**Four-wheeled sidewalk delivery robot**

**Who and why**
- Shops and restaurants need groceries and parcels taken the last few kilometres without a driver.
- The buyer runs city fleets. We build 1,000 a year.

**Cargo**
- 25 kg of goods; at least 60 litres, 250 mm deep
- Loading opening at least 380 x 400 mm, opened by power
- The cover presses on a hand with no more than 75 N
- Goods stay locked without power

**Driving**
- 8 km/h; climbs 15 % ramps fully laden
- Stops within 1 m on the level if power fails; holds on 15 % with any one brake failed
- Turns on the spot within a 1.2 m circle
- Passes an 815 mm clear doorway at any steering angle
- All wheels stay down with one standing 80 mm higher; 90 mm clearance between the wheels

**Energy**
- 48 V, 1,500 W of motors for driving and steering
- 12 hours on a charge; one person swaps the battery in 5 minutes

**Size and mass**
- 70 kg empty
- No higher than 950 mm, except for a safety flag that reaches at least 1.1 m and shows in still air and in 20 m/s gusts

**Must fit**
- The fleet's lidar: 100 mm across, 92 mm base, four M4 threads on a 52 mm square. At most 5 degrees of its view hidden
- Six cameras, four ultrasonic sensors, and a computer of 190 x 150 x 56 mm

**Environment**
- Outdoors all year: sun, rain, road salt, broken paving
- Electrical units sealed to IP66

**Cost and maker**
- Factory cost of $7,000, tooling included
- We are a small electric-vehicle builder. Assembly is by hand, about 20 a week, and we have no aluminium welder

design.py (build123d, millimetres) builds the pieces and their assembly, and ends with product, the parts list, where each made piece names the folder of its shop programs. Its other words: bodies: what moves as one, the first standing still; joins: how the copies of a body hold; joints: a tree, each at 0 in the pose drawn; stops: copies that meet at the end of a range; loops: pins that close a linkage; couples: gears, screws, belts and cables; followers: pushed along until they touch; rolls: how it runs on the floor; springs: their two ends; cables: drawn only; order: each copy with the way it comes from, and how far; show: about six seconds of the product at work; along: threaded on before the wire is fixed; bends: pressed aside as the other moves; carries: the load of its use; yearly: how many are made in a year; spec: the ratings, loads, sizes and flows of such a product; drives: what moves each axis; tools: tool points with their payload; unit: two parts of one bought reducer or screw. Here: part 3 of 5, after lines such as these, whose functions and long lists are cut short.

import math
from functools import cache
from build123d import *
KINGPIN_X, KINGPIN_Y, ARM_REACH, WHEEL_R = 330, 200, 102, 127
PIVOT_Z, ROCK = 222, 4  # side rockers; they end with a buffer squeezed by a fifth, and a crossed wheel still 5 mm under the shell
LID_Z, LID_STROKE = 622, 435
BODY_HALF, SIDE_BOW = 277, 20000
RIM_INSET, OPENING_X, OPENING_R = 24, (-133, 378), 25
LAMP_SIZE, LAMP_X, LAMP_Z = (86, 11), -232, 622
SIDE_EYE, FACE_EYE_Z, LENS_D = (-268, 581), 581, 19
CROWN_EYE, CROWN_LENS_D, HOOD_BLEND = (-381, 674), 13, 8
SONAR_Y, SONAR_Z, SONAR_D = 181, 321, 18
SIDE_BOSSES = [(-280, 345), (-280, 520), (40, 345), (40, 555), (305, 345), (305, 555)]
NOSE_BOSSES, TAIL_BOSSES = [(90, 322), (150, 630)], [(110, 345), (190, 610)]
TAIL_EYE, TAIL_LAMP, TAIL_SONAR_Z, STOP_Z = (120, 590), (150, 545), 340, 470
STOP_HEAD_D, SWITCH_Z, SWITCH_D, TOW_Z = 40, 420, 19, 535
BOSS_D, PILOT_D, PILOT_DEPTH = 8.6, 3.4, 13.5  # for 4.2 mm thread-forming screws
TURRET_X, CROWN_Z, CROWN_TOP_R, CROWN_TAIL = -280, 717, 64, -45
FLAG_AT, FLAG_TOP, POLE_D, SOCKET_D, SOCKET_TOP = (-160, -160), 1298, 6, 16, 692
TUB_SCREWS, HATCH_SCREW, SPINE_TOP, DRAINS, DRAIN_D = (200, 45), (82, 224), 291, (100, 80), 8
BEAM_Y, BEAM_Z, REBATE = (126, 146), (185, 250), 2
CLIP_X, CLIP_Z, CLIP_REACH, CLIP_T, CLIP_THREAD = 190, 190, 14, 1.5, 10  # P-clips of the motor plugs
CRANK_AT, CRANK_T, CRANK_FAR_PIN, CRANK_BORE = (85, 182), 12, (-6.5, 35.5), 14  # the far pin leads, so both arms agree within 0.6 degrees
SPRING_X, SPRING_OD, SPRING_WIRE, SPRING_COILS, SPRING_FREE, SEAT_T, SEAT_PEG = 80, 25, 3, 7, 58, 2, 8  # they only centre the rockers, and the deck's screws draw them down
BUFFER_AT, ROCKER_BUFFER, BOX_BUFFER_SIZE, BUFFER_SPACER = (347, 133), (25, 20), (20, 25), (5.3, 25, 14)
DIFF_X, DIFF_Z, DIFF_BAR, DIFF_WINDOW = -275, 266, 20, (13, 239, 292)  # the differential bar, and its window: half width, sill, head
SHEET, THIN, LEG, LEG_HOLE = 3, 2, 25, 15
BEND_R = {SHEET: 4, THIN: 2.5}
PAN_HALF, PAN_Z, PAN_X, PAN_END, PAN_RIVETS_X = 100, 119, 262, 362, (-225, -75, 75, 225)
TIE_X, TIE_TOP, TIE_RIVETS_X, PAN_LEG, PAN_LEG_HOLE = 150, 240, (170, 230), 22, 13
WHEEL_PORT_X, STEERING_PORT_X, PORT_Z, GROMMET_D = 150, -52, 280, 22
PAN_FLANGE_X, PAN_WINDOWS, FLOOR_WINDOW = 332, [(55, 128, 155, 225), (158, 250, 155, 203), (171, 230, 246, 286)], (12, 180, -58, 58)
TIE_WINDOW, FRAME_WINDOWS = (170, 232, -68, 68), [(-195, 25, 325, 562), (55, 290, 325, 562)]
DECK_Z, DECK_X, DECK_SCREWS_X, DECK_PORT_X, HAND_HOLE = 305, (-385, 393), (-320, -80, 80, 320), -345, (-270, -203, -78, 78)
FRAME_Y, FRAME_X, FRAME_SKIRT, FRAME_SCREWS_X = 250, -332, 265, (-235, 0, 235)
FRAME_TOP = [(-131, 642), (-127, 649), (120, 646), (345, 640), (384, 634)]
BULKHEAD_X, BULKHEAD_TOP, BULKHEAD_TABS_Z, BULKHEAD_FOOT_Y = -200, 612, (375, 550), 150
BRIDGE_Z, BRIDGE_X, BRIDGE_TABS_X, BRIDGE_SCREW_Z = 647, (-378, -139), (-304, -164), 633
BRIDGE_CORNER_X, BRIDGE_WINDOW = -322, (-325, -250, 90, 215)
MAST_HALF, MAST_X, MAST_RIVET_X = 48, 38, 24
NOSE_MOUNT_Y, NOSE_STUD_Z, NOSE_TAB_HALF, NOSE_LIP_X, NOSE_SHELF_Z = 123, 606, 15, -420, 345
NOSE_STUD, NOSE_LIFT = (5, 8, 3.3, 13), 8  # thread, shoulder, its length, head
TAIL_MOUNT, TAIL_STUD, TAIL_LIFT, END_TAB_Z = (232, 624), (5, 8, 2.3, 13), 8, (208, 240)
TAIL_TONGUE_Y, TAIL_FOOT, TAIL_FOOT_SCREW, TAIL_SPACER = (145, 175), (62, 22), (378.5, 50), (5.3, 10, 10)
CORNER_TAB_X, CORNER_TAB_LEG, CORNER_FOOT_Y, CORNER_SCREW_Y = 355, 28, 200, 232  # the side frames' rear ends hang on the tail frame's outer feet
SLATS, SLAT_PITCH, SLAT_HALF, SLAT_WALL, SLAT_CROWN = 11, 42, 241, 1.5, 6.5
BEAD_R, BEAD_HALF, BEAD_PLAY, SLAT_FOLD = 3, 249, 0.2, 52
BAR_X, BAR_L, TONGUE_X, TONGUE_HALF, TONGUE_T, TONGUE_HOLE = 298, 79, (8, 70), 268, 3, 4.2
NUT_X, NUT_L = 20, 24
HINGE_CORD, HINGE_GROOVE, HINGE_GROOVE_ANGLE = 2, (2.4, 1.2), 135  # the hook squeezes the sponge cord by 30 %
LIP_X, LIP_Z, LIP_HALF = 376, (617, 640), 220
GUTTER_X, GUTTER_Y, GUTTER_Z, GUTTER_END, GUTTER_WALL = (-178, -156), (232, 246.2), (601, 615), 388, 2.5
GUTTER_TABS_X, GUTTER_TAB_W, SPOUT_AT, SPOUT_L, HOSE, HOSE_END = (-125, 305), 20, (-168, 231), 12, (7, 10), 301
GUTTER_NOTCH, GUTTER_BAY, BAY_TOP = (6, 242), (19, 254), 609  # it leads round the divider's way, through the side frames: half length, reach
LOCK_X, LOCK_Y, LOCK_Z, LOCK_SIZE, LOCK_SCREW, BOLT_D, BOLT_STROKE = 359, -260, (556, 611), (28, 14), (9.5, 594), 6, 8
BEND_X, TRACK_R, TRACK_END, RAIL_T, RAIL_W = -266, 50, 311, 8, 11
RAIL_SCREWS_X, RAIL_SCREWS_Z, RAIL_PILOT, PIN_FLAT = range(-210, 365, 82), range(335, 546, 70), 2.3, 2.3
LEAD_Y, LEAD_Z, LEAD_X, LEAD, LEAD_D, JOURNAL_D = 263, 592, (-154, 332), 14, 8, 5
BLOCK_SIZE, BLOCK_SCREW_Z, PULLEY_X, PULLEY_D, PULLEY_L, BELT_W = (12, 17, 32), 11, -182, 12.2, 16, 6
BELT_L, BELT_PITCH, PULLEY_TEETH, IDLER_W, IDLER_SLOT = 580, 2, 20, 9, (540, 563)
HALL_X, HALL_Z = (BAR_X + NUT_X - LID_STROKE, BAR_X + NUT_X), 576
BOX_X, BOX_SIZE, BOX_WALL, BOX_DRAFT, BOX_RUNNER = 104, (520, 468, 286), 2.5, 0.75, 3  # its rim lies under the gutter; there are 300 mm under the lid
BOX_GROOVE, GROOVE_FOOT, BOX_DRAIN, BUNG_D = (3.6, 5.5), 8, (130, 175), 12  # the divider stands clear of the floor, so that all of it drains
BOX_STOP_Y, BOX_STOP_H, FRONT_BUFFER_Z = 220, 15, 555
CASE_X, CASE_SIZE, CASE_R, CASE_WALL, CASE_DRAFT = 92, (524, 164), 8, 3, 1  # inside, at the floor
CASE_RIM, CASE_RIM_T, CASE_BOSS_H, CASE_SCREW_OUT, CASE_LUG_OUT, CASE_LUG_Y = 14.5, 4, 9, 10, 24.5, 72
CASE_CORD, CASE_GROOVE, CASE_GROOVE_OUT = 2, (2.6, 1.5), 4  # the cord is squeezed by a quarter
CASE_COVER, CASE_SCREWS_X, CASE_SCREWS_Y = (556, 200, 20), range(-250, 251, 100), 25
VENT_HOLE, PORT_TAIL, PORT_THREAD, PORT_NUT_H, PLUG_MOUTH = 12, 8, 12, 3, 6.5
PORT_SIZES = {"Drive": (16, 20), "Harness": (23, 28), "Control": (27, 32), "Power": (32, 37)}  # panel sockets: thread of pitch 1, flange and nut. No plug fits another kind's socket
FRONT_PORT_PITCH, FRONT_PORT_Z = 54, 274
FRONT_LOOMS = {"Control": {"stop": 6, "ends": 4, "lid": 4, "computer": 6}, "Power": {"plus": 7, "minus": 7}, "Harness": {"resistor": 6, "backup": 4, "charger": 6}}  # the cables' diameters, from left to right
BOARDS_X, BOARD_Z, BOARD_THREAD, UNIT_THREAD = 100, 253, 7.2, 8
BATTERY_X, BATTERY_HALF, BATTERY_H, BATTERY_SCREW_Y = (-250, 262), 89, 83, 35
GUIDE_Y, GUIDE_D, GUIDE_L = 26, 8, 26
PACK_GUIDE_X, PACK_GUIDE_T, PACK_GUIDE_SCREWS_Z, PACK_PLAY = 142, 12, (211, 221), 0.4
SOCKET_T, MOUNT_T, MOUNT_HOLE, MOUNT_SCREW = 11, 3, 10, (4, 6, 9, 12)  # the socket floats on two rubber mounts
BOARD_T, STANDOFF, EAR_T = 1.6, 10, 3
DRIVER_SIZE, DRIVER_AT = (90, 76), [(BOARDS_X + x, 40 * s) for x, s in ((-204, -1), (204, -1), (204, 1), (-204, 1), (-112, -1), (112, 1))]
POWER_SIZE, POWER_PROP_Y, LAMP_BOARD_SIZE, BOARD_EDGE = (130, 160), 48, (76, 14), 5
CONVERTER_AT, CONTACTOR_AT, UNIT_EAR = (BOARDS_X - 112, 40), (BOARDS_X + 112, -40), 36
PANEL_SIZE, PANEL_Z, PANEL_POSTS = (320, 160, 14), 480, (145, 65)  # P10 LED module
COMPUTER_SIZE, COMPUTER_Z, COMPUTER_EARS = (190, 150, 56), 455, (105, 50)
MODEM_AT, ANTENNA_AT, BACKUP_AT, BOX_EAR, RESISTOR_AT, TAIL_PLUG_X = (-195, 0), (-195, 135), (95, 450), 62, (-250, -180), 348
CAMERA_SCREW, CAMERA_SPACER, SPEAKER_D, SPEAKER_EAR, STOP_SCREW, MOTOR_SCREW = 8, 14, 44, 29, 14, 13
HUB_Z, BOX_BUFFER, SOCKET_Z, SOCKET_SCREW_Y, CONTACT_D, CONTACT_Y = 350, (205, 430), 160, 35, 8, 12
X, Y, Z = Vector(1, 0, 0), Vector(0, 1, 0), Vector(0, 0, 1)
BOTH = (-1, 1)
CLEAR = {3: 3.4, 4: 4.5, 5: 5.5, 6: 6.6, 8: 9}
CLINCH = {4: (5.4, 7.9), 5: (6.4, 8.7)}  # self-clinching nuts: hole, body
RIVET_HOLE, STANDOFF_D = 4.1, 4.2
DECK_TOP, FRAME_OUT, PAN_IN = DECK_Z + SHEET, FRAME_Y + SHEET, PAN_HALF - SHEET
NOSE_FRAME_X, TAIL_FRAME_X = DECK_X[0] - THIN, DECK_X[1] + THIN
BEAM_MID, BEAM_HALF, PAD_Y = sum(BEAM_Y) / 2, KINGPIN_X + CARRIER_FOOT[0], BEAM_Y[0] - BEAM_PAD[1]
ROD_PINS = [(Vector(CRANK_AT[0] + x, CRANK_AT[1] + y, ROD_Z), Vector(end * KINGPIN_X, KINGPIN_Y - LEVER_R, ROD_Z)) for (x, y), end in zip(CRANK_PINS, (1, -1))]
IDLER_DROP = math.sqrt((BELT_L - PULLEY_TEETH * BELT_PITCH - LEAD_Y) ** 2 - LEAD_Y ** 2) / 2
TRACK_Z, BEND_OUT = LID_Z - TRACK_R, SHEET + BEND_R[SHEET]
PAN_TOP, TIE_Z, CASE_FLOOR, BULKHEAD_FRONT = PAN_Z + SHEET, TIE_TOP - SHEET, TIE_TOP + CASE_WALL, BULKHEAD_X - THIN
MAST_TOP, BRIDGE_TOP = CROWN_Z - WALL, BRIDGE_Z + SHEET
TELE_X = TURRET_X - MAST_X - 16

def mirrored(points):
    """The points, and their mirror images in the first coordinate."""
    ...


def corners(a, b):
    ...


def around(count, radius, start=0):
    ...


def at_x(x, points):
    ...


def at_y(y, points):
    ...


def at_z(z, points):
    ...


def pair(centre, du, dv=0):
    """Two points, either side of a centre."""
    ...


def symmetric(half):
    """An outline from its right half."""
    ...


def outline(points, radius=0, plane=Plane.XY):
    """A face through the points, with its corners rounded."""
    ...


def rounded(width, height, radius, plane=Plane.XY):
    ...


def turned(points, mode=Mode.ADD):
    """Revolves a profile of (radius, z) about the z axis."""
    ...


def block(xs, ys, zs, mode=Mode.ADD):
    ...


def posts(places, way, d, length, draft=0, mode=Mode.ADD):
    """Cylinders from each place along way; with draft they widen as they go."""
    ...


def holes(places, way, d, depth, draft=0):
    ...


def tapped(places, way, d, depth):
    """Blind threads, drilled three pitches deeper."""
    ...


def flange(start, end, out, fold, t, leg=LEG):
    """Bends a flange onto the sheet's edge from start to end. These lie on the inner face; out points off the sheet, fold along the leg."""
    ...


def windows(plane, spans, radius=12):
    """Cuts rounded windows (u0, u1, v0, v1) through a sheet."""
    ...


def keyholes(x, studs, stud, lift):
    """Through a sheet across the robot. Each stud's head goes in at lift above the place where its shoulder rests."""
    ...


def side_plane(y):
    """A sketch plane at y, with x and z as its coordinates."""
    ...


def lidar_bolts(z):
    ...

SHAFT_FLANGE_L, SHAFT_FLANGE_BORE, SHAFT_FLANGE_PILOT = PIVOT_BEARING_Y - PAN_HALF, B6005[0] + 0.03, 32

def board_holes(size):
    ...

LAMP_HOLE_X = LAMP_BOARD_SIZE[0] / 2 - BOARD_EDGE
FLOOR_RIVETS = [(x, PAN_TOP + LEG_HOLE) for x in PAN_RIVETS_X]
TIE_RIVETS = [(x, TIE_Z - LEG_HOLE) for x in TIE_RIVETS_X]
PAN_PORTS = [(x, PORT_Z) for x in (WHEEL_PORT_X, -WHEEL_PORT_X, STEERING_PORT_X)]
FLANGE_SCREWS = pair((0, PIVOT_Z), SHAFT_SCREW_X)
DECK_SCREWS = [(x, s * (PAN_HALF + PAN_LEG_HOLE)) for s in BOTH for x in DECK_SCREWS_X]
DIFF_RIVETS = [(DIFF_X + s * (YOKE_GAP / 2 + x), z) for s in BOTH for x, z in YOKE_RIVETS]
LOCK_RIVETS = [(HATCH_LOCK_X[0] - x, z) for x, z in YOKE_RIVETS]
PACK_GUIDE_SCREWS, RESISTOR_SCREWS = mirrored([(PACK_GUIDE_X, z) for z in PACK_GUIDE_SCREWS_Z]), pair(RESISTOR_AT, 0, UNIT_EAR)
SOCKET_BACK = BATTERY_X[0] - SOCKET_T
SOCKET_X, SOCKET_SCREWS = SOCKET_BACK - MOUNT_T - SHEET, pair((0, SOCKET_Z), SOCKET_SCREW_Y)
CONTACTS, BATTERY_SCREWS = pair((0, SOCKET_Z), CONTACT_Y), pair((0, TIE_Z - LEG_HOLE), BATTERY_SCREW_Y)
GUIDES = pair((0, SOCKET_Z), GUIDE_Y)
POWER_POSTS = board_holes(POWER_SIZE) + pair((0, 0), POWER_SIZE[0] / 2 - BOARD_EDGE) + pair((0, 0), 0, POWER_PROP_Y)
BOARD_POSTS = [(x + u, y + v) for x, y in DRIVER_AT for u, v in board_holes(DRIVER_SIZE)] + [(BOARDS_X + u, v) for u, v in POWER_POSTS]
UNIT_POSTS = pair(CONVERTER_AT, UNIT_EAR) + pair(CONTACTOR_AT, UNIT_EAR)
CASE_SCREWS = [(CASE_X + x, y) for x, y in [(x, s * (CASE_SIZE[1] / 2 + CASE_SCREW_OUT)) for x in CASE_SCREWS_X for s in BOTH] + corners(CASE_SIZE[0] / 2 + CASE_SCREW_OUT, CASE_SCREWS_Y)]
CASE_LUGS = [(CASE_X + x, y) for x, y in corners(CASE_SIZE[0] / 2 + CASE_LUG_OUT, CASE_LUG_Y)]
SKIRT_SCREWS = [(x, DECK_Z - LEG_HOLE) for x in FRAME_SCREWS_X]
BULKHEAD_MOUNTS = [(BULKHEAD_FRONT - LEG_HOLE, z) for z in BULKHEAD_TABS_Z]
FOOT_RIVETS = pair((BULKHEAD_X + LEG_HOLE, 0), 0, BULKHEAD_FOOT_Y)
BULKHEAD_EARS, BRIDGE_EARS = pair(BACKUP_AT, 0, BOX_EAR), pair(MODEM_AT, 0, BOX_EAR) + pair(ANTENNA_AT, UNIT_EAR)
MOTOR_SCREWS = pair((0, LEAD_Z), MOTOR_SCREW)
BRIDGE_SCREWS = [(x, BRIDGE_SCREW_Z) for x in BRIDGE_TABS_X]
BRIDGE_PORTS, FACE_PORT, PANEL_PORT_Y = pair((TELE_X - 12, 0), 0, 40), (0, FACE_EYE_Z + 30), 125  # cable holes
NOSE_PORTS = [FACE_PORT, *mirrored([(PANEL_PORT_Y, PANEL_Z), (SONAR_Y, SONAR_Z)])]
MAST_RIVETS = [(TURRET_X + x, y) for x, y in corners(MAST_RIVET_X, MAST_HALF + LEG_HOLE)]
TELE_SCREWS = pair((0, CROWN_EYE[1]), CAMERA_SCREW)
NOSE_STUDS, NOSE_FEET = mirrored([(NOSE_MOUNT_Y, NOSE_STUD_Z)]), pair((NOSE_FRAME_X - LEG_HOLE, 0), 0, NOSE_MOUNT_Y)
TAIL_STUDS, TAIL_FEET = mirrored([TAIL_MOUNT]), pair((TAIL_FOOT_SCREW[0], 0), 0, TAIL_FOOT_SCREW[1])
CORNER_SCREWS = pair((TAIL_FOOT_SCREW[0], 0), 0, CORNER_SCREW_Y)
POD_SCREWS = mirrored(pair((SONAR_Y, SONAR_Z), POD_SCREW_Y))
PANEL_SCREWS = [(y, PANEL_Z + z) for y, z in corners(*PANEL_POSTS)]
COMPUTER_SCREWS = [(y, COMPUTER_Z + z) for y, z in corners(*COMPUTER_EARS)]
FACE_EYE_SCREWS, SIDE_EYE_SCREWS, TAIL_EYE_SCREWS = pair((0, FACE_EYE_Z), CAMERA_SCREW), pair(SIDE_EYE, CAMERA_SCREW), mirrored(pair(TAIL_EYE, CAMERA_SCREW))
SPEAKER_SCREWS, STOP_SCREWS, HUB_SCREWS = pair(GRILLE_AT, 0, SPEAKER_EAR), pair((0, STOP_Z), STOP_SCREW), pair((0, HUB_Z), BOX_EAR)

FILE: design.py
SWITCH_SCREWS, LOCK_SCREWS, TAIL_CLIP_SCREW = pair((0, SWITCH_Z), STOP_SCREW) + pair((0, TOW_Z), STOP_SCREW), pair((LOCK_X, LOCK_SCREW[1]), LOCK_SCREW[0]), (TAIL_PLUG_X, STOP_Z - CLIP_REACH)
SPOUTS = pair((SPOUT_AT[0], 0), 0, SPOUT_AT[1])
FRAME_NUTS = BRIDGE_SCREWS + SPEAKER_SCREWS + [TAIL_CLIP_SCREW]
SIDE_LAMP_POSTS, TAIL_LAMP_POSTS = pair((LAMP_X, LAMP_Z), LAMP_HOLE_X), mirrored(pair(TAIL_LAMP, LAMP_HOLE_X))
BLOCK_X = (LEAD_X[0] - BLOCK_SIZE[0], LEAD_X[1])
BLOCK_SCREWS = [p for x in BLOCK_X for p in pair((x + BLOCK_SIZE[0] / 2, LEAD_Z), 0, BLOCK_SCREW_Z)]
HALL_SCREWS = [(x, HALL_Z) for x in HALL_X]
RAIL_RADII = [(TRACK_R - RAIL_W, TRACK_R - BEAD_R - 0.03), (TRACK_R + BEAD_R + 2 * BEAD_PLAY, TRACK_R + RAIL_W)]
RAIL_SCREWS = [[(x, TRACK_Z + r) for x in RAIL_SCREWS_X] + [(BEND_X - r, z) for z in RAIL_SCREWS_Z] for r in (TRACK_R - 7, TRACK_R + 7.2)]

@cache
def make_pan_side():
    end, top = PAN_END - BEND_OUT, DECK_Z - BEND_OUT
    with BuildPart() as part:
        extrude(outline(symmetric([(PAN_X, PAN_TOP), (end - 15, 168), (end, 195), (end, top)]), plane=side_plane(PAN_HALF)), SHEET)
        flange((-PAN_FLANGE_X, PAN_HALF, top), (PAN_FLANGE_X, PAN_HALF, top), Z, Y, SHEET, PAN_LEG)
        for s in BOTH:
            flange(*[(s * end, PAN_IN, z) for z in END_TAB_Z], s * X, -Y, SHEET)
            holes([(s * PAN_END, *HATCH_SCREW)], -s * X, CLINCH[4][0], SHEET)
        for places, d in ((FLOOR_RIVETS + mirrored(TIE_RIVETS + DIFF_RIVETS + LOCK_RIVETS), RIVET_HOLE), (FLANGE_SCREWS, CLEAR[6]), ([(0, PIVOT_Z)], SHAFT_FLANGE_PILOT + 0.2), (PAN_PORTS, GROMMET_D),
                          (PACK_GUIDE_SCREWS, CLEAR[4])):
            holes(at_y(PAN_IN, places), Y, d, SHEET)
        for s in BOTH:
            windows(side_plane(PAN_HALF), [(s * DIFF_X - DIFF_WINDOW[0], s * DIFF_X + DIFF_WINDOW[0], *DIFF_WINDOW[1:])], 3)
            windows(side_plane(PAN_HALF), [(*sorted((s * x0, s * x1)), z0, z1) for x0, x1, z0, z1 in PAN_WINDOWS])
        holes(at_z(DECK_Z, DECK_SCREWS), -Z, CLINCH[5][0], SHEET)
    return part.part


def make_pan_floor():
    half, front = PAN_IN - BEND_OUT, SOCKET_X + BEND_OUT
    with BuildPart() as part:
        block((front, PAN_X), (-half, half), (PAN_Z, PAN_TOP))
        for s in BOTH:
            flange((front + 5, s * half, PAN_TOP), (PAN_X - 5, s * half, PAN_TOP), s * Y, Z, SHEET)
        flange((front, -48, PAN_TOP), (front, 48, PAN_TOP), -X, Z, SHEET, 58)
        holes(at_y(-PAN_HALF, FLOOR_RIVETS), Y, RIVET_HOLE, 2 * PAN_HALF)
        holes(at_z(PAN_Z, corners(*TUB_SCREWS)), Z, CLINCH[5][0], SHEET)
        holes(at_x(SOCKET_X, SOCKET_SCREWS), X, MOUNT_HOLE, SHEET)
        windows(Plane.YZ.offset(SOCKET_X), [(-22, 22, SOCKET_Z - 11, SOCKET_Z + 11)], 8)
        x0, x1, y0, y1 = FLOOR_WINDOW
        windows(Plane.XY.offset(PAN_Z), [FLOOR_WINDOW, (-x1, -x0, y0, y1)], 25)
    return part.part


@cache
def make_tie():
    """Two join the pan's sides and carry the board case. The battery is screwed to the rear one."""
    half, end = PAN_IN - BEND_OUT, BATTERY_X[1] - BEND_OUT
    with BuildPart() as part:
        block((TIE_X, end), (-half, half), (TIE_Z, TIE_TOP))
        for s in BOTH:
            flange((TIE_X + 5, s * half, TIE_Z), (end - 10, s * half, TIE_Z), s * Y, -Z, SHEET)
        flange((end, -50, TIE_Z), (end, 50, TIE_Z), X, -Z, SHEET)
        holes(at_y(-PAN_HALF, TIE_RIVETS), Y, RIVET_HOLE, 2 * PAN_HALF)
        holes(at_x(BATTERY_X[1], BATTERY_SCREWS), -X, CLINCH[5][0], SHEET)
        windows(Plane.XY.offset(TIE_Z), [TIE_WINDOW])
    return part.part


def make_deck():
    half, front, rear = FRAME_Y - BEND_OUT, DECK_X[0] + BEND_OUT, DECK_X[1] - BEND_OUT
    between_lugs = (HAND_HOLE[0], CASE_X - CASE_SIZE[0] / 2, 8 - CASE_LUG_Y, CASE_LUG_Y - 8)
    with BuildPart() as part:
        extrude(outline([(rear, -half), (rear, half), (front, half), (front, -half)], 6, Plane.XY.offset(DECK_Z)), SHEET)
        for _, y in NOSE_FEET:  # tongues under the nose frame's feet
            extrude(Pos(NOSE_FRAME_X, y, DECK_Z) * rounded(2 * LEG, 2 * NOSE_TAB_HALF, 4), SHEET)
        for s in BOTH:
            flange((-FRAME_SKIRT, s * half, DECK_Z), (FRAME_SKIRT, s * half, DECK_Z), s * Y, -Z, SHEET)
            slot, width = Pos(DECK_X[1] + THIN / 2, s * sum(TAIL_TONGUE_Y) / 2, DECK_Z), TAIL_TONGUE_Y[1] - TAIL_TONGUE_Y[0]  # ears, slotted for the tail frame's tongues
            extrude(slot * Pos(-4, 0) * rounded(24, width + 20, 4), SHEET)
            extrude(slot * rounded(SHEET, width + 1, 0.5), SHEET, mode=Mode.SUBTRACT)
        holes(at_y(-FRAME_Y, SKIRT_SCREWS), Y, CLINCH[5][0], 2 * FRAME_Y)
        for places, d in ((DECK_SCREWS + CASE_LUGS + NOSE_FEET + TAIL_FEET + CORNER_SCREWS + corners(*BUFFER_AT), CLEAR[5]), (corners(SPRING_X, BEAM_MID), SEAT_PEG), (FOOT_RIVETS, RIVET_HOLE),
                          (RESISTOR_SCREWS, CLINCH[4][0]), (SPOUTS, HOSE[1] + 0.4), ([(BOX_X + BOX_DRAIN[0], BOX_DRAIN[1])], 2 * BUNG_D)):
            holes(at_z(DECK_Z, places), Z, d, SHEET)
        windows(Plane.XY.offset(DECK_Z), [(DECK_PORT_X - 15, DECK_PORT_X + 15, -35, 35), HAND_HOLE, between_lugs], 8)  # for cables, and for a hand at the case's front plugs
        extrude(Pos(CASE_X, 0, DECK_Z) * rounded(CASE_COVER[0] + 1, CASE_COVER[1] + 1, CASE_COVER[2]), SHEET, mode=Mode.SUBTRACT)
        holes(at_z(DECK_Z, pair((0, 0), 0, CASE_COVER[1] / 2)), Z, 16, SHEET)  # to lift the case's cover
    return part.part


@cache
def make_right_frame():
    rear, tab_z, slot = DECK_X[1] - BEND_OUT, TAIL_MOUNT[1], TONGUE_T / 2 + 0.4
    knee = DECK_Z + BEND_R[SHEET]
    relief = [(CORNER_TAB_X, knee), (CORNER_TAB_X, knee + 2), (CORNER_TAB_X - SHEET, knee + 2), (CORNER_TAB_X - SHEET, DECK_Z)]
    skirt = [(FRAME_SKIRT + 20, DECK_Z), (FRAME_SKIRT, DECK_Z - LEG), (-FRAME_SKIRT, DECK_Z - LEG), (-FRAME_SKIRT - 20, DECK_Z)]
    drilled = [(SKIRT_SCREWS + SIDE_BOSSES, CLEAR[5]), (FRAME_NUTS, CLINCH[4][0]), (BULKHEAD_MOUNTS + BLOCK_SCREWS + LOCK_SCREWS, CLEAR[4]),
               (RAIL_SCREWS[0] + RAIL_SCREWS[1], 3.2), (SIDE_EYE_SCREWS + HALL_SCREWS, CLEAR[3]), (SIDE_LAMP_POSTS, STANDOFF_D)]
    with BuildPart() as part:
        extrude(outline([(FRAME_X, FRAME_TOP[0][1]), *FRAME_TOP, (rear, tab_z + 9), (rear, knee), *relief, *skirt, (FRAME_X, DECK_Z)], plane=side_plane(FRAME_OUT)), SHEET)
        flange((rear, FRAME_Y, tab_z - 9), (rear, FRAME_Y, tab_z + 9), X, -Y, SHEET, 28)
        holes([(DECK_X[1], *TAIL_MOUNT)], -X, CLINCH[5][0], SHEET)
        flange((CORNER_TAB_X, FRAME_Y, knee), (rear, FRAME_Y, knee), -Z, -Y, SHEET, CORNER_TAB_LEG)  # under the deck's corner
        holes(at_z(DECK_Z, CORNER_SCREWS[1:]), -Z, CLEAR[5], SHEET)
        for places, d in drilled:
            holes(at_y(FRAME_Y, places), Y, d, SHEET)
        windows(side_plane(FRAME_Y), FRAME_WINDOWS, 30)
        windows(side_plane(FRAME_Y), [(PULLEY_X - 12, PULLEY_X + 12, LEAD_Z - 17, LEAD_Z + 11)], 4)  # for the belt
        windows(side_plane(FRAME_Y), [(x - GUTTER_TAB_W / 2 - 1, x + GUTTER_TAB_W / 2 + 1, GUTTER_Z[0], GUTTER_Z[0] + SHEET) for x in GUTTER_TABS_X], 0.6)
        windows(side_plane(FRAME_Y), [(BOX_X - GUTTER_BAY[0] - 1, BOX_X + GUTTER_BAY[0] + 1, GUTTER_Z[0], BAY_TOP)], 0.6)
        windows(side_plane(FRAME_Y), [(BAR_X + TONGUE_X[0] - LID_STROKE - 0.25, BAR_X + TONGUE_X[1] + 0.25, LID_Z - slot, LID_Z + slot)], 1)
    return part.part


def make_left_frame():
    with BuildPart() as part:
        add(make_right_frame())
        mirror(about=Plane.XZ, mode=Mode.REPLACE)
    return part.part


def make_bulkhead():
    """Its feet turn up, and stop the cargo box by its front wall, just above the floor."""
    r, stop = BEND_R[THIN], BOX_X - BOX_SIZE[0] / 2 - BOX_WALL - (THIN + BOX_STOP_H - BOX_RUNNER) * math.tan(math.radians(BOX_DRAFT))
    toe = stop - THIN - r
    half, gap, low = FRAME_Y - THIN - r, CASE_COVER[1] / 2 + 5, DECK_TOP + THIN + r
    with BuildPart() as part:
        extrude(outline(symmetric([(gap, low + 3), (gap, low), (half, low), (half, LEAD_Z - 22), (60, LEAD_Z - 22), (25, BULKHEAD_TOP)]), plane=Plane.YZ.offset(BULKHEAD_FRONT)), THIN)
        for s in BOTH:
            flange(*[(BULKHEAD_X, s * y, low) for y in (gap, BOX_STOP_Y)], -Z, X, THIN, toe - BULKHEAD_X)
            flange(*[(toe, s * y, DECK_TOP + THIN) for y in (gap, BOX_STOP_Y)], X, Z, THIN, BOX_STOP_H)
            for z in BULKHEAD_TABS_Z:
                flange(*[(BULKHEAD_FRONT, s * half, z + dz) for dz in (-15, 15)], s * Y, -X, THIN)
        holes(at_y(-FRAME_Y, BULKHEAD_MOUNTS), Y, CLINCH[4][0], 2 * FRAME_Y)
        holes(at_z(DECK_TOP, FOOT_RIVETS), Z, RIVET_HOLE, THIN)
        for places, d in ((BULKHEAD_EARS, CLINCH[4][0]), (MOTOR_SCREWS, CLEAR[3]), ([(0, LEAD_Z)], 12.3), ([(0, FRONT_BUFFER_Z)], CLEAR[5])):
            holes(at_x(BULKHEAD_FRONT, places), X, d, THIN)
        windows(Plane.YZ.offset(BULKHEAD_X), [(y - 36, y + 36, 335, 525) for y in (-186, -93, 0, 186)], 20)
        windows(Plane.YZ.offset(BULKHEAD_X), [((s * LEAD_Y - CLEAR[4]) / 2, (s * LEAD_Y + CLEAR[4]) / 2, *IDLER_SLOT) for s in BOTH], 2)  # to tension the belts
    return part.part


def make_bridge():
    (front, rear), half, tab = BRIDGE_X, FRAME_OUT - BEND_R[SHEET], TELE_X + BEND_OUT
    edge = [(15, tab), (15, tab + 2), (19, tab + 2), (19, front), (150, front), (half, BRIDGE_CORNER_X), (half, rear)]
    with BuildPart() as part:
        extrude(outline([(x, y) for y, x in symmetric(edge)], plane=Plane.XY.offset(BRIDGE_Z)), SHEET)
        flange((tab, -15, BRIDGE_TOP), (tab, 15, BRIDGE_TOP), -X, Z, SHEET, CROWN_EYE[1] + 12 - BRIDGE_TOP)
        flange((rear, 1 - SLAT_HALF, BRIDGE_Z), (rear, SLAT_HALF - 1, BRIDGE_Z), X, -Z, SHEET, 16)
        for s in BOTH:
            flange(*[(front, s * NOSE_MOUNT_Y + dy, BRIDGE_Z) for dy in (-NOSE_TAB_HALF, NOSE_TAB_HALF)], -X, -Z, SHEET, BRIDGE_Z - NOSE_STUD_Z + 12)
            for x in BRIDGE_TABS_X:
                flange((x - 15, s * half, BRIDGE_Z), (x + 15, s * half, BRIDGE_Z), s * Y, -Z, SHEET, 21)
            holes(at_y(s * FRAME_OUT, BRIDGE_SCREWS), s * Y, CLEAR[4], SHEET)
        keyholes(DECK_X[0], NOSE_STUDS, NOSE_STUD, NOSE_LIFT)
        x0, x1, y0, y1 = BRIDGE_WINDOW
        windows(Plane.XY.offset(BRIDGE_Z), [BRIDGE_WINDOW, (x0, x1, -y1, -y0)], 20)
        holes(at_x(TELE_X, TELE_SCREWS), X, CLEAR[3], SHEET)
        holes([(TELE_X, 0, CROWN_EYE[1])], X, 6, SHEET)
        for places, d in ((MAST_RIVETS, RIVET_HOLE), ([FLAG_AT], CLEAR[5]), (BRIDGE_PORTS, GROMMET_D), (BRIDGE_EARS, CLINCH[4][0])):
            holes(at_z(BRIDGE_Z, places), Z, d, SHEET)
        holes(lidar_bolts(BRIDGE_Z), Z, 10, SHEET)  # for the driver
    return part.part


def make_mast():
    ends, half, under, knee = (TURRET_X - MAST_X, TURRET_X + MAST_X), MAST_HALF - BEND_OUT, MAST_TOP - SHEET, BRIDGE_TOP + BEND_OUT
    with BuildPart() as part:
        block(ends, (-half, half), (under, MAST_TOP))
        for s in BOTH:
            flange(*[(x, s * half, under) for x in ends], s * Y, -Z, SHEET, under - knee)
            flange(*[(x, s * MAST_HALF, knee) for x in ends], -Z, s * Y, SHEET)
        holes(lidar_bolts(under), Z, CLEAR[4], SHEET)
        holes([(TURRET_X, 0, under)], Z, GROMMET_D, SHEET)
        holes(at_z(BRIDGE_TOP, MAST_RIVETS), Z, RIVET_HOLE, SHEET)
    return part.part


def make_nose_frame():
    """It hangs in the bridge's keyholes by two studs, and its feet are screwed to the deck from below."""
    r, half = BEND_R[THIN], NOSE_BOSSES[0][0] + 15
    root, lip, foot = NOSE_SHELF_Z + r, NOSE_LIP_X + THIN + r, DECK_Z - 2
    heel, toe, knee = NOSE_MOUNT_Y - NOSE_TAB_HALF, NOSE_MOUNT_Y + NOSE_TAB_HALF, DECK_TOP + THIN + r
    edge = [(half, root), (half, root + 2), (heel, root + 2), (heel, knee), (toe, knee), (toe, knee + 2), (toe + 3, knee + 2), (toe + 3, foot), (222, foot), (222, 355), (170, 400), (170, FRAME_TOP[0][1])]
    drilled = [(NOSE_STUDS, CLINCH[5][0]), (COMPUTER_SCREWS, CLINCH[4][0]), (POD_SCREWS, 6), (PANEL_SCREWS + mirrored(NOSE_BOSSES[1:]), CLEAR[4]),
               (FACE_EYE_SCREWS, CLEAR[3]), (NOSE_PORTS, GROMMET_D)]
    with BuildPart() as part:
        extrude(outline(symmetric(edge), plane=Plane.YZ.offset(NOSE_FRAME_X)), THIN)
        flange((NOSE_FRAME_X, -half, root), (NOSE_FRAME_X, half, root), -Z, -X, THIN, NOSE_FRAME_X - lip)
        flange((lip, -half, NOSE_SHELF_Z - THIN), (lip, half, NOSE_SHELF_Z - THIN), -X, -Z, THIN, 30)
        for s in BOTH:
            flange(*[(NOSE_FRAME_X, s * y, knee) for y in (heel, toe)], -Z, -X, THIN)
        holes(at_z(DECK_TOP, NOSE_FEET), Z, CLINCH[5][0], THIN)
        holes(at_x(NOSE_LIP_X, mirrored(NOSE_BOSSES[:1])), X, CLEAR[4], THIN)
        for places, d in drilled:
            holes(at_x(NOSE_FRAME_X, places), X, d, THIN)
    return part.part


def make_tail_frame():
    """It drops over two studs and into two slots of the deck. Two screws in its middle foot, behind the locked hatch, keep it from being lifted. Its outer feet carry the side frames."""
    (heel, toe), (foot, leg), half = TAIL_TONGUE_Y, TAIL_FOOT, FRAME_Y - BEND_OUT
    knee, tip = DECK_TOP + THIN + BEND_R[THIN], DECK_Z - 2
    tongue = [(heel, DECK_TOP), (heel, DECK_Z), (heel + 2, tip), (toe - 2, tip), (toe, DECK_Z), (toe, DECK_TOP)]
    relief = [(CORNER_FOOT_Y - 3, DECK_TOP), (CORNER_FOOT_Y - 3, knee + 2), (CORNER_FOOT_Y, knee + 2), (CORNER_FOOT_Y, knee)]
    edge = [(foot, knee), (foot, knee + 2), (foot + 3, knee + 2), (foot + 3, DECK_TOP), *tongue, *relief, (half, knee), (half, TAIL_MOUNT[1] + 9)]
    drilled = [(mirrored([BOX_BUFFER]), CLEAR[5]), (mirrored(TAIL_BOSSES), CLEAR[4]), (HUB_SCREWS, CLINCH[4][0]), (TAIL_EYE_SCREWS + STOP_SCREWS + SWITCH_SCREWS, CLEAR[3]), (TAIL_LAMP_POSTS, STANDOFF_D)]
    with BuildPart() as part:
        extrude(outline(symmetric(edge), plane=Plane.YZ.offset(DECK_X[1])), THIN)
        fillet(part.edges().filter_by(Axis.X).group_by(Axis.Z)[-1], 3)
        for ends in ((-half, -CORNER_FOOT_Y), (-foot, foot), (CORNER_FOOT_Y, half)):
            flange(*[(DECK_X[1], y, knee) for y in ends], -Z, -X, THIN, leg)
        holes(at_z(DECK_TOP, TAIL_FEET + CORNER_SCREWS), Z, CLINCH[5][0], THIN)
        keyholes(DECK_X[1], TAIL_STUDS, TAIL_STUD, -TAIL_LIFT)
        for places, d in drilled:
            holes(at_x(DECK_X[1], places), X, d, THIN)
        windows(Plane.YZ.offset(DECK_X[1]), [(-175, -45, 390, 515), (45, 175, 390, 515), (-85, 85, 560, 610)], 20)
    return part.part


# ======== Board case. Its cover lies flush in the deck, under the cargo box

def case_plan(out, z):
    """The floor's inner outline, grown by out."""
    return Pos(CASE_X, 0, z) * rounded(CASE_SIZE[0] + 2 * out, CASE_SIZE[1] + 2 * out, CASE_R + out)


def case_lean(z):
    return (z - CASE_FLOOR) * math.tan(math.radians(CASE_DRAFT))


def case_form(out):
    """With out = 0 it is the room inside."""
    low = CASE_FLOOR - out
    with BuildPart() as part:
        extrude(case_plan(out + case_lean(low), low), DECK_Z - low, taper=-CASE_DRAFT)
        fillet(part.faces().sort_by(Axis.Z)[0].edges(), 1.5 + out)
    return part.part


def case_groove():
    width, depth = CASE_GROOVE
    with BuildPart() as part:
        for s, mode in ((1, Mode.ADD), (-1, Mode.SUBTRACT)):
            extrude(case_plan(CASE_GROOVE_OUT + s * width / 2, DECK_Z - depth), depth, taper=-5 * s, mode=mode)
    return part.part


def case_port(out, along, z):
    """On the inner face of the wall that looks toward out, square to its draft."""
    x, y = (CASE_X + out.X * (CASE_SIZE[0] / 2 + case_lean(z)), along) if out.X else (along, out.Y * (CASE_SIZE[1] / 2 + case_lean(z)))
    return Plane((x, y, z), x_dir=Z.cross(out), z_dir=out - Z * math.tan(math.radians(CASE_DRAFT)))


CASE_PORTS = {kind: [case_port(-X, (k - 1) * FRONT_PORT_PITCH, FRONT_PORT_Z)] for k, kind in enumerate(FRONT_LOOMS)} | {"Drive": [case_port(s * Y, s * x, z) for s in BOTH for x, z in PAN_PORTS]}
PORT_NUTS = {kind: f"{kind} nut" for kind in FRONT_LOOMS} | {"Drive": "Socket nut"}
VENT_PORT = case_port(X, 0, PORT_Z)
CASE_HOLES = [(port, PORT_SIZES[kind][0]) for kind, ports in CASE_PORTS.items() for port in ports] + [(VENT_PORT, VENT_HOLE)]


@cache
def case_casting():
    with BuildPart() as part:
        add(case_form(CASE_WALL))
        extrude(case_plan(CASE_RIM, DECK_Z), -CASE_RIM_T, taper=CASE_DRAFT)
        posts(at_z(DECK_Z, CASE_SCREWS), -Z, 8.6, CASE_BOSS_H, -2)
        for x, y in CASE_LUGS:
            inward = math.copysign(8, CASE_X - x)
            extrude(Pos(x + inward, y, DECK_Z) * rounded(28, 11, 5), -CASE_BOSS_H, taper=2)
        add([case_form(0), case_groove()], mode=Mode.SUBTRACT)
        for places, d in ((BOARD_POSTS, 6.5), (UNIT_POSTS, 8.5)):
            posts(at_z(BOARD_Z, places), -Z, d, BOARD_Z - CASE_FLOOR, 2)
    return part.part


def make_case():
    with BuildPart() as part:
        add(case_casting())
        tapped(at_z(BOARD_Z, BOARD_POSTS), -Z, 3, BOARD_THREAD)
        tapped(at_z(BOARD_Z, UNIT_POSTS), -Z, 4, UNIT_THREAD)
        holes(at_z(DECK_Z, CASE_SCREWS), -Z, 4, CASE_BOSS_H)  # M4
        holes(at_z(DECK_Z, CASE_LUGS), -Z, 5, CASE_BOSS_H)  # M5
        for port, d in CASE_HOLES:
            holes([port.origin - port.z_dir], port.z_dir, d, CASE_WALL + 2)
    return part.part


def make_case_cover():
    with BuildPart() as part:
        extrude(Pos(CASE_X, 0, DECK_Z) * rounded(*CASE_COVER), SHEET)
        holes(at_z(DECK_Z, CASE_SCREWS), Z, CLEAR[4], SHEET)
    return part.part


def make_case_seal():
    path = case_plan(CASE_GROOVE_OUT, DECK_Z - CASE_GROOVE[1] + CASE_CORD / 2).outer_wire()
    with BuildPart() as part:
        with BuildSketch(Plane(path @ 0, z_dir=path % 0)):
            Circle(CASE_CORD / 2)
        sweep(path=path)
    return part.part


# ======== Roller lid. Each slat hooks round the bead of the one behind it, and the beads' ends run between the rails

def crowned_leaf(bead_x):
    """A bead with the groove of its seal, and the crowned leaf that runs rearward from it."""
    half, rise = SLAT_PITCH / 2, SLAT_CROWN - SLAT_WALL / 2
    radius = (half ** 2 + rise ** 2) / (2 * rise)
    with BuildSketch(mode=Mode.PRIVATE) as leaf:
        with Locations((bead_x + half, rise - radius)):
            Circle(radius + SLAT_WALL / 2)
            Circle(radius - SLAT_WALL / 2, mode=Mode.SUBTRACT)
        with Locations((bead_x + half, SLAT_CROWN / 2)):
            Rectangle(SLAT_PITCH, SLAT_CROWN + 3, mode=Mode.INTERSECT)
        with Locations((bead_x, 0)):
            Circle(BEAD_R)
            with PolarLocations(BEAD_R, 1, HINGE_GROOVE_ANGLE):
                Rectangle(2 * HINGE_GROOVE[1], HINGE_GROOVE[0], mode=Mode.SUBTRACT)
    return leaf.face()


def slat_section():
    socket = BEAD_R + BEAD_PLAY
    with BuildSketch() as sketch:
        add(crowned_leaf(-SLAT_PITCH))
        Circle(socket + SLAT_WALL)
        Circle(socket, mode=Mode.SUBTRACT)
        add(outline([(0, 0), *around(1, 10, 8 - SLAT_FOLD), *around(1, 10, 50)]), mode=Mode.SUBTRACT)
    return sketch.face()


def end_cuts(xs, zs=(-10, 10)):
    for s in BOTH:
        block(xs, (s * SLAT_HALF, s * 300), zs, Mode.SUBTRACT)


@cache
def make_slat():
    with BuildPart() as part:
        extrude(Plane.XZ * slat_section(), BEAD_HALF, both=True)
        end_cuts((PIN_FLAT - SLAT_PITCH, 10))
    return part.part


@cache
def make_hinge_seal():
    with BuildPart() as part:
        posts(at_y(-SLAT_HALF, around(1, BEAD_R - HINGE_GROOVE[1] + HINGE_CORD / 2, HINGE_GROOVE_ANGLE)), Y, HINGE_CORD, 2 * SLAT_HALF)
    return part.part


def bar_section():
    wall, low = TONGUE_X[0], -TONGUE_T / 2
    with BuildSketch() as sketch:
        add(crowned_leaf(0))
        add(outline([(wall + 1, -10), (BAR_L, -10), (BAR_L, 10), (wall + 1, 10)]), mode=Mode.SUBTRACT)
        add(outline([(wall, low), (BAR_L, low), (BAR_L, SLAT_CROWN), (wall, SLAT_CROWN)], 1))
        add(outline([(wall + 2, -low), (BAR_L - 2, -low), (BAR_L - 2, SLAT_CROWN - 1.8), (wall + 2, SLAT_CROWN - 1.8)], 0.6), mode=Mode.SUBTRACT)
    return sketch.face()


TONGUE_SCREWS, BOLT_HOLE_AT, BOLT_HOLE_D = pair((NUT_X, LEAD_Y), 6), (LOCK_X - BAR_X, LOCK_Y), BOLT_D + 1


def make_closing_bar():
    with BuildPart() as part:
        extrude(Plane.XZ * bar_section(), TONGUE_HALF, both=True)
        end_cuts((PIN_FLAT, TONGUE_X[0]))
        end_cuts((TONGUE_X[1], BAR_L + 1))
        end_cuts((PIN_FLAT, BAR_L), (TONGUE_T / 2, 10))
        for s in BOTH:
            block((-5, TONGUE_X[0]), (s * BEAD_HALF, s * 300), (-10, 10), Mode.SUBTRACT)
            holes([(x, s * y, -TONGUE_T) for x, y in TONGUE_SCREWS], Z, TONGUE_HOLE, 2 * TONGUE_T)  # wide, so that the nuts can be set to the screws
        holes([(*BOLT_HOLE_AT, -TONGUE_T)], Z, BOLT_HOLE_D, 2 * TONGUE_T)
    return part.part


def make_lid_lip():
    """The black band behind the lid: a hollow rubber profile that the closing bar shuts against."""
    width, height = DECK_X[1] - LIP_X, LIP_Z[1] - LIP_Z[0]
    with BuildPart() as part:
        with BuildSketch(Plane.XZ):
            with Locations((LIP_X + width / 2, sum(LIP_Z) / 2)):
                RectangleRounded(width, height, 2.5)
                RectangleRounded(width - 3, height - 3, 1, mode=Mode.SUBTRACT)
        extrude(amount=LIP_HALF, both=True)
    return part.part


def gutter_plan(inset, end):
    """A U that opens rearward. Its side legs swerve outward where the divider passes."""
    (front, back), (inner, outer), (notch, notch_y), (bay, bay_y) = GUTTER_X, GUTTER_Y, GUTTER_NOTCH, GUTTER_BAY

    def edge(y, start, half, reach):
        return [(y, start), (y, BOX_X - half), (reach, BOX_X - half), (reach, BOX_X + half), (y, BOX_X + half), (y, end)]

    side = edge(inner + inset, back - inset, notch + inset, notch_y + inset) + edge(outer - inset, front + inset, bay - inset, bay_y - inset)[::-1]
    return outline([(x, y) for y, x in symmetric(side)], 1, Plane.XY.offset(GUTTER_Z[0] + inset))


def make_gutter():
    """Lies under the lid's front edge and the slats' ends, and over the box's rim. It drains by two hoses in front, and by its open ends behind the box."""
    (floor, top), wall = GUTTER_Z, GUTTER_WALL
    with BuildPart() as part:
        extrude(gutter_plan(0, GUTTER_END), top - floor, taper=1)
        extrude(gutter_plan(wall, GUTTER_END + 5), top - floor, taper=-1, mode=Mode.SUBTRACT)
        for s in BOTH:
            for y, z in ((FRAME_Y - RAIL_T, LID_Z - RAIL_W), (FRAME_Y, BAY_TOP)):  # under the inner rail, and through the frame
                block((GUTTER_X[0], GUTTER_END), (s * (y - 0.3), s * BODY_HALF), (z - 0.2, top), Mode.SUBTRACT)
            for x in GUTTER_TABS_X:
                for half, reach in ((GUTTER_TAB_W / 2 + 4, FRAME_Y - 0.2), (GUTTER_TAB_W / 2, FRAME_OUT + 1)):
                    block((x - half, x + half), (s * (GUTTER_Y[1] - 1), s * reach), (floor, floor + wall))
        posts(at_z(floor, SPOUTS), -Z, HOSE[0] + 0.6, SPOUT_L, -1)
        holes(at_z(floor + wall, SPOUTS), -Z, HOSE[0] - 2, SPOUT_L + wall, -1)
    return part.part


PLUNGER_D, PLUNGER_L, PLUNGER_TOP = 10, 20, LOCK_Z[1] - 13

def make_lid_lock():
    """A spring holds its bolt up through the closing bar's tongue, and its coil draws it down."""
    with BuildPart() as part:
        extrude(Pos(LOCK_X, LOCK_Y, LOCK_Z[0]) * rounded(*LOCK_SIZE, 1.5), LOCK_Z[1] - LOCK_Z[0])
        holes([(LOCK_X, LOCK_Y, PLUNGER_TOP)], Z, BOLT_D + 0.1, LOCK_Z[1] - PLUNGER_TOP)
        holes([(LOCK_X, LOCK_Y, PLUNGER_TOP)], -Z, PLUNGER_D + 0.1, PLUNGER_L + BOLT_STROKE)
        holes(at_y(-FRAME_OUT, LOCK_SCREWS), -Y, 4, 8)
    return part.part


def make_lock_bolt():
    r, tip = BOLT_D / 2, LID_Z + 5 - PLUNGER_TOP
    with BuildPart() as part:
        turned([(0, -PLUNGER_L), (PLUNGER_D / 2, -PLUNGER_L), (PLUNGER_D / 2, 0), (r, 0), (r, tip - 2), (r - 1, tip), (0, tip)])
    return part.part


def rail(k):
    (inner, outer), rear = RAIL_RADII[k], OPENING_X[1]
    with BuildPart() as part:
        with BuildSketch(side_plane(FRAME_Y)):
            with Locations((BEND_X, TRACK_Z)):
                Circle(outer)
                Circle(inner, mode=Mode.SUBTRACT)
                Rectangle(outer, outer, align=(Align.MAX, Align.MIN), mode=Mode.INTERSECT)
            with Locations((BEND_X, TRACK_Z + inner)):
                Rectangle(rear - BEND_X, outer - inner, align=Align.MIN)
            with Locations((BEND_X - outer, TRACK_END)):
                Rectangle(outer - inner, TRACK_Z - TRACK_END, align=Align.MIN)
            with Locations(BRIDGE_SCREWS[1]):  # room for a nut
                Circle(4.3, mode=Mode.SUBTRACT)
        extrude(amount=RAIL_T)
        holes(at_y(FRAME_Y, RAIL_SCREWS[k]), -Y, RAIL_PILOT, RAIL_T)
    return part.part


@cache
def make_inner_rail():
    return rail(0)


@cache
def make_outer_rail():
    return rail(1)


@cache
def make_screw_block():
    """Plain bearing of a lead screw, with z along the bore and x outboard."""
    length, width, height = BLOCK_SIZE
    foot = FRAME_OUT - LEAD_Y
    with BuildPart() as part:
        extrude(outline([(foot, -height / 2), (foot + width, -height / 2), (foot + width, height / 2), (foot, height / 2)], 1.5), length)
        holes([(0, 0, 0)], Z, JOURNAL_D, length)
        holes([(foot, s * BLOCK_SCREW_Z, length / 2) for s in BOTH], X, PILOT_D, width)
    return part.part


@cache
def make_lead_screw():
    """Along z, which is the robot's x. A flat takes the pulley's set screw."""
    (front, rear), r, journal = LEAD_X, LEAD_D / 2, JOURNAL_D / 2 - 0.04
    tip, tail = PULLEY_X - PULLEY_L, rear + BLOCK_SIZE[0] - 1
    with BuildPart() as part:
        turned([(0, tip), (journal, tip), (journal, front + 0.25), (r, front + 0.25), (r, rear - 0.25), (journal, rear - 0.25), (journal, tail), (0, tail)])
        block((-3, 3), (2, 3), (tip, PULLEY_X + PULLEY_L - 1), Mode.SUBTRACT)
    return part.part


NUT_TOP = LID_Z - TONGUE_T / 2 - LEAD_Z


@cache
def make_lead_nut():
    """With the magnet that the Hall switches read."""
    half = NUT_L / 2
    with BuildPart() as part:
        extrude(outline([(-6.5, -8), (6.5, -8), (6.5, NUT_TOP), (-6.5, NUT_TOP)], 1), half, both=True)
        holes([(0, 0, -half)], Z, LEAD_D + 0.1, 2 * half)
        holes([(0, NUT_TOP, s * 6) for s in BOTH], -Y, 3, 9)
    return part.part


@cache
def make_pulley():
    """GT2, 20 teeth, from the flange end, with an M3 set screw in its hub."""
    r, bore = PULLEY_D / 2, JOURNAL_D / 2
    with BuildPart() as part:
        turned([(bore, 0), (8, 0), (8, 1), (r, 1), (r, BELT_W + 2), (8, BELT_W + 2), (8, PULLEY_L), (bore, PULLEY_L)])
        holes([(0, 0, PULLEY_L - 4)], Y, 3, 8)
    return part.part


@cache
def make_set_screw(length):
    with BuildPart() as part:
        posts([(0, 0, 0)], -Z, 3, length)
        with BuildSketch():
            RegularPolygon(0.75, 6, major_radius=False)
        extrude(amount=-2, mode=Mode.SUBTRACT)
    return part.part


@cache
def make_belt():
    """Round two pulleys and its idler. With the idler at the top of its slot it has the slack to pass the pulleys' flanges."""
    centres = outline([(-LEAD_Y / 2, 0), (0, -IDLER_DROP), (LEAD_Y / 2, 0)]).outer_wire()
    with BuildPart() as part:
        for r, mode in ((PULLEY_D / 2 + 1.2, Mode.ADD), (PULLEY_D / 2, Mode.SUBTRACT)):
            extrude(Face(centres.offset_2d(r)), BELT_W / 2, both=True, mode=mode)
    return part.part


@cache
def make_idler_stud():
    top = 2 * IDLER_W + 0.1
    with BuildPart() as part:
        turned([(0, 0), (5, 0), (5, IDLER_W - 0.1), (3, IDLER_W - 0.1), (3, top), (4.5, top), (4.5, top + 1.5), (0, top + 1.5)])
        holes([(0, 0, 0)], Z, 4, 10)
    return part.part


@cache
def make_idler():
    r, low, high = PULLEY_D / 2, IDLER_W, 2 * IDLER_W
    with BuildPart() as part:
        turned([(3.05, low), (8, low), (8, low + 1), (r, low + 1), (r, high - 1), (8, high - 1), (8, high), (3.05, high)])
    return part.part


def make_lid_motor():
    """From its mounting face, with the shaft along +z."""
    with BuildPart() as part:
        turned([(0, -60), (16, -60), (16, -24), (18.5, -24), (18.5, 0), (6, 0), (6, THIN), (0, THIN)])
        turned([(0, THIN), (JOURNAL_D / 2 + 0.03, THIN), (JOURNAL_D / 2 + 0.03, -4), (9, -4), (9, -16), (0, -16)], Mode.SUBTRACT)
        holes(pair((0, 0), MOTOR_SCREW), -Z, 3, 7)
    return part.part


def make_lid_motor_shaft():
    r, tip = JOURNAL_D / 2 - 0.02, PULLEY_X + PULLEY_L - BULKHEAD_FRONT
    with BuildPart() as part:
        turned([(0, -15.9), (8.8, -15.9), (8.8, -4.1), (r, -4.1), (r, tip), (0, tip)])
        block((-3, 3), (2, 3), (THIN + 1, tip), Mode.SUBTRACT)
    return part.part


# ======== Electrics. Bought units stand on z = 0

def board(size, mounts):
    with BuildPart() as part:
        extrude(rounded(*size, 2), BOARD_T)
        holes(mounts, Z, 3.2, BOARD_T)
    return part.part


@cache
def make_driver_board():
    return board(DRIVER_SIZE, board_holes(DRIVER_SIZE))


def make_power_board():
    return board(POWER_SIZE, POWER_POSTS)


@cache
def make_lamp_board():
    return board(LAMP_BOARD_SIZE, pair((0, 0), LAMP_HOLE_X))


def cased_unit(length, width, height, ears, fins=0):
    """A case with mounting ears at its ends."""
    with BuildPart() as part:
        extrude(rounded(length, width, 4), height)
        for x, y in ears:
            extrude(Pos(0.8 * x, y) * rounded(0.4 * abs(x) + 14, 14, 3), EAR_T)
        holes(ears, Z, CLEAR[4], EAR_T)
        if fins:
            with Locations((0, 0, height)):
                with GridLocations((length - 20) / fins, 0, fins, 1):
                    Box(0.6 * (length - 20) / fins, width, 0.6 * height, mode=Mode.SUBTRACT)
    return part.part


def make_computer():
    return cased_unit(*COMPUTER_SIZE, corners(*COMPUTER_EARS), 17)


def make_modem():
    return cased_unit(108, 80, 28, pair((0, 0), BOX_EAR))


def make_antenna():
    """Under the plastic crown, with the bridge as its ground plane."""
    return cased_unit(60, 60, 16, pair((0, 0), UNIT_EAR))


def make_brake_resistor():
    return cased_unit(60, 46, 24, pair((0, 0), UNIT_EAR), 5)


def make_backup_battery():
    return cased_unit(108, 76, 38, pair((0, 0), BOX_EAR))


def make_rear_hub():
    return cased_unit(108, 50, 16, pair((0, 0), BOX_EAR))


def make_converter():
    return cased_unit(60, 60, 24, pair((0, 0), UNIT_EAR), 6)


def make_contactor():
    return cased_unit(56, 42, 30, pair((0, 0), UNIT_EAR))


def make_charging_receiver():
    with BuildPart() as part:
        add(cased_unit(140, 24, 8, pair((0, 0), HATCH_SCREW[0])))
        extrude(Pos(0, 24) * rounded(140, 72, 4), 8)
    return part.part


def make_led_module():
    width, height, depth = PANEL_SIZE
    with BuildPart() as part:
        block((-width / 2, width / 2), (-height / 2, height / 2), (8, 8 + depth))
        posts(corners(*PANEL_POSTS), Z, 10, 8)
        holes(corners(*PANEL_POSTS), Z, 4, 10)
    return part.part


def camera(barrel_d, length):
    r = barrel_d / 2
    with BuildPart() as part:
        extrude(rounded(24, 24, 3), 10)
        turned([(0, 10), (r, 10), (r, length - 0.6), (r - 0.6, length), (r - 2.5, length), (r - 3, length - 1.2), (r / 3, length - 0.3), (0, length - 0.2)])
        holes(pair((0, 0), CAMERA_SCREW), Z, 3, 7)
    return part.part


@cache
def make_camera():
    return camera(LENS_D, 23)


def make_tele_camera():
    return camera(CROWN_LENS_D, TELE_X - CROWN_EYE[0] - 2)


@cache
def make_sonar():
    """Its shoulder lies on z = 0, and a rubber ring shows round its face."""
    r = SONAR_D / 2 - 0.05
    with BuildPart() as part:
        turned([(0, -12), (11, -12), (11, 0), (r, 0), (r, 3), (r - 1, 3), (r - 1, 1.5), (r - 2, 1.5), (r - 2, 3), (0, 3)])
    return part.part


@cache
def make_speaker():
    r = SPEAKER_D / 2
    with BuildPart() as part:
        turned([(0, 0), (r, 0), (r, 17), (r - 2, 17), (6, 11), (0, 13)])
        with BuildSketch():
            SlotCenterToCenter(2 * SPEAKER_EAR, 12)
        extrude(amount=EAR_T)
        holes(pair((0, 0), SPEAKER_EAR), Z, CLEAR[4], EAR_T)
    return part.part


def tail_switch(profile):
    """A contact block on the tail frame, with its head through the shell."""
    with BuildPart() as part:
        extrude(rounded(38, 30, 3), profile[0][1])
        turned([(0, profile[0][1]), *profile, (0, profile[-1][1])])
        holes(pair((0, 0), STOP_SCREW), Z, 3, 7)
    return part.part


def make_stop_button():
    """ISO 13850 mushroom head, clear of the shell for a palm to strike and fingers to twist it free."""
    r = STOP_HEAD_D / 2
    return tail_switch([(r, 18), (r, 26), (11, 26), (11, 34), (r, 34), (r, 42), (r - 3, 45), (8, 47)])


def make_main_switch():
    r = SWITCH_D / 2
    with BuildPart() as part:
        add(tail_switch([(r, 18), (r, 27), (r - 1, 28)]))
        block((-1, 1), (-4, 4), (20, 28), Mode.SUBTRACT)  # keyhole
    return part.part


def make_tow_button():
    """With the key at TOW, it lifts the brakes for as long as it is held."""
    r = SWITCH_D / 2
    return tail_switch([(r, 18), (r, 26), (r - 1, 27), (r - 2.5, 27), (r - 2.5, 29), (r - 3.5, 30)])


@cache
def make_hall_switch():
    with BuildPart() as part:
        extrude(rounded(18, 12, 1.5), 12)
        holes([(0, 0, 0)], Z, 3, 7)
    return part.part


def make_battery():
    """In place in the pan. Its grooves pass the tub's screws."""
    (front, rear), ear = BATTERY_X, TIE_Z - LEG_HOLE + 10
    with BuildPart() as part:
        extrude(Plane.YZ.offset(front) * Pos(0, PAN_TOP + BATTERY_H / 2) * rounded(2 * BATTERY_HALF, BATTERY_H, 6), rear - front)
        chamfer(part.faces().sort_by(Axis.X)[0].edges(), 3)
        block((rear, rear + 4), (-50, 50), (PAN_TOP + 15, ear))
        block((rear + 4, rear + 30), (-50, 50), (SOCKET_Z + 10, SOCKET_Z + 22))  # handle
        block((rear + 4, rear + 22), (-42, 42), (SOCKET_Z + 10, SOCKET_Z + 22), Mode.SUBTRACT)
        for s in BOTH:
            block((front, rear), (s * TUB_SCREWS[1] - 7, s * TUB_SCREWS[1] + 7), (PAN_TOP, PAN_TOP + 6), Mode.SUBTRACT)
        holes(at_x(rear, BATTERY_SCREWS), X, CLEAR[5], 4)
        holes(at_x(front, CONTACTS), X, CONTACT_D, 13)
        holes(at_x(front, GUIDES), X, GUIDE_D + 0.4, GUIDE_L + 1)
    return part.part


def make_contact():
    with BuildPart() as part:
        turned([(0, 0), (CONTACT_D / 2, 0), (CONTACT_D / 2, 20), (CONTACT_D / 2 - 1, 21), (0, 21)])
    return part.part


def make_battery_socket():
    """Its pointed pins line it up with the pack before the contacts meet."""
    half, point_l = SOCKET_SCREW_Y + 7, 12
    with BuildPart() as part:
        block((SOCKET_BACK, BATTERY_X[0]), (-half, half), (SOCKET_Z - 14, SOCKET_Z + 14))
        posts(at_x(BATTERY_X[0], GUIDES), X, GUIDE_D, GUIDE_L - point_l)
        posts(at_x(BATTERY_X[0] + GUIDE_L - point_l, GUIDES), X, GUIDE_D, point_l, -14)
        holes(at_x(SOCKET_BACK, CONTACTS), X, CONTACT_D - 0.06, SOCKET_T)
        holes(at_x(SOCKET_BACK, SOCKET_SCREWS), X, 4, 8)
    return part.part


PACK_GUIDE_PILOTS, PACK_GUIDE_PILOT_L = [(PAN_IN, z, PACK_GUIDE_T / 2) for z in PACK_GUIDE_SCREWS_Z], 15


@cache
def make_pack_guide():
    """Holds an upper corner of the pack down and sideways. Its x is the robot's y, and its y the robot's z."""
    side, roof = BATTERY_HALF + PACK_PLAY, PAN_TOP + BATTERY_H + PACK_PLAY
    with BuildPart() as part:
        extrude(outline([(PAN_IN, roof - 20), (PAN_IN, roof + 22), (side - 15, roof + 22), (side - 15, roof), (side, roof), (side, roof - 20)], 1.5), PACK_GUIDE_T)
        holes(PACK_GUIDE_PILOTS, -X, PILOT_D, PACK_GUIDE_PILOT_L)
    return part.part


# ======== Where every copy stands

def seated(points, way, x_dir=None):
    return [Plane(p, x_dir=x_dir, z_dir=way).location for p in points]


def each(frames, places):
    return [frame * place for frame in frames for place in places]


def lifted(frames, *heights):
    return each(frames, [Pos(0, 0, z) for z in heights])


def flanks(y, points, out=1, x_dir=None):
    """On the left and then the right side, facing out or in."""
    return [place for s in BOTH for place in seated(at_y(s * y, points), out * s * Y, x_dir)]


HERE, FLIP = [Location()], [Rot(180, 0, 0)]
SIDE_NAMES, CORNER_NAMES = ("left", "right"), ("front left", "rear left", "rear right", "front right")
SIDES = [Rot(0, 0, 180), Location()]  # both sides are built of the same pieces
CORNERS = each(SIDES, [Pos(end * KINGPIN_X, KINGPIN_Y, WHEEL_R) for end in (1, -1)])
WHEELS = each(CORNERS, [Pos(0, ARM_REACH, 0) * Rot(-90, 0, 0)])
PIVOTS = each(SIDES, seated([(0, BEAM_Y[1], PIVOT_Z)], Y, X))
DRIVES = each(SIDES, [Pos(*CRANK_AT, BEAM_Z[0])])
RODS = each(SIDES, [Plane(a, x_dir=b - a, z_dir=Z).location for a, b in ROD_PINS])
ROD_ENDS = each(SIDES, [Plane(p, x_dir=q - p, z_dir=Z).location for a, b in ROD_PINS for p, q in ((a, b), (b, a))])
SPRINGS = each(SIDES, [Pos(end * SPRING_X, BEAM_MID, BEAM_Z[1]) for end in (1, -1)])
BUFFERS = each(SIDES, [Pos(end * BUFFER_AT[0], BUFFER_AT[1], DECK_Z) for end in (1, -1)])
FRONT_BUFFER = seated([(BULKHEAD_X, 0, FRONT_BUFFER_Z)], X)
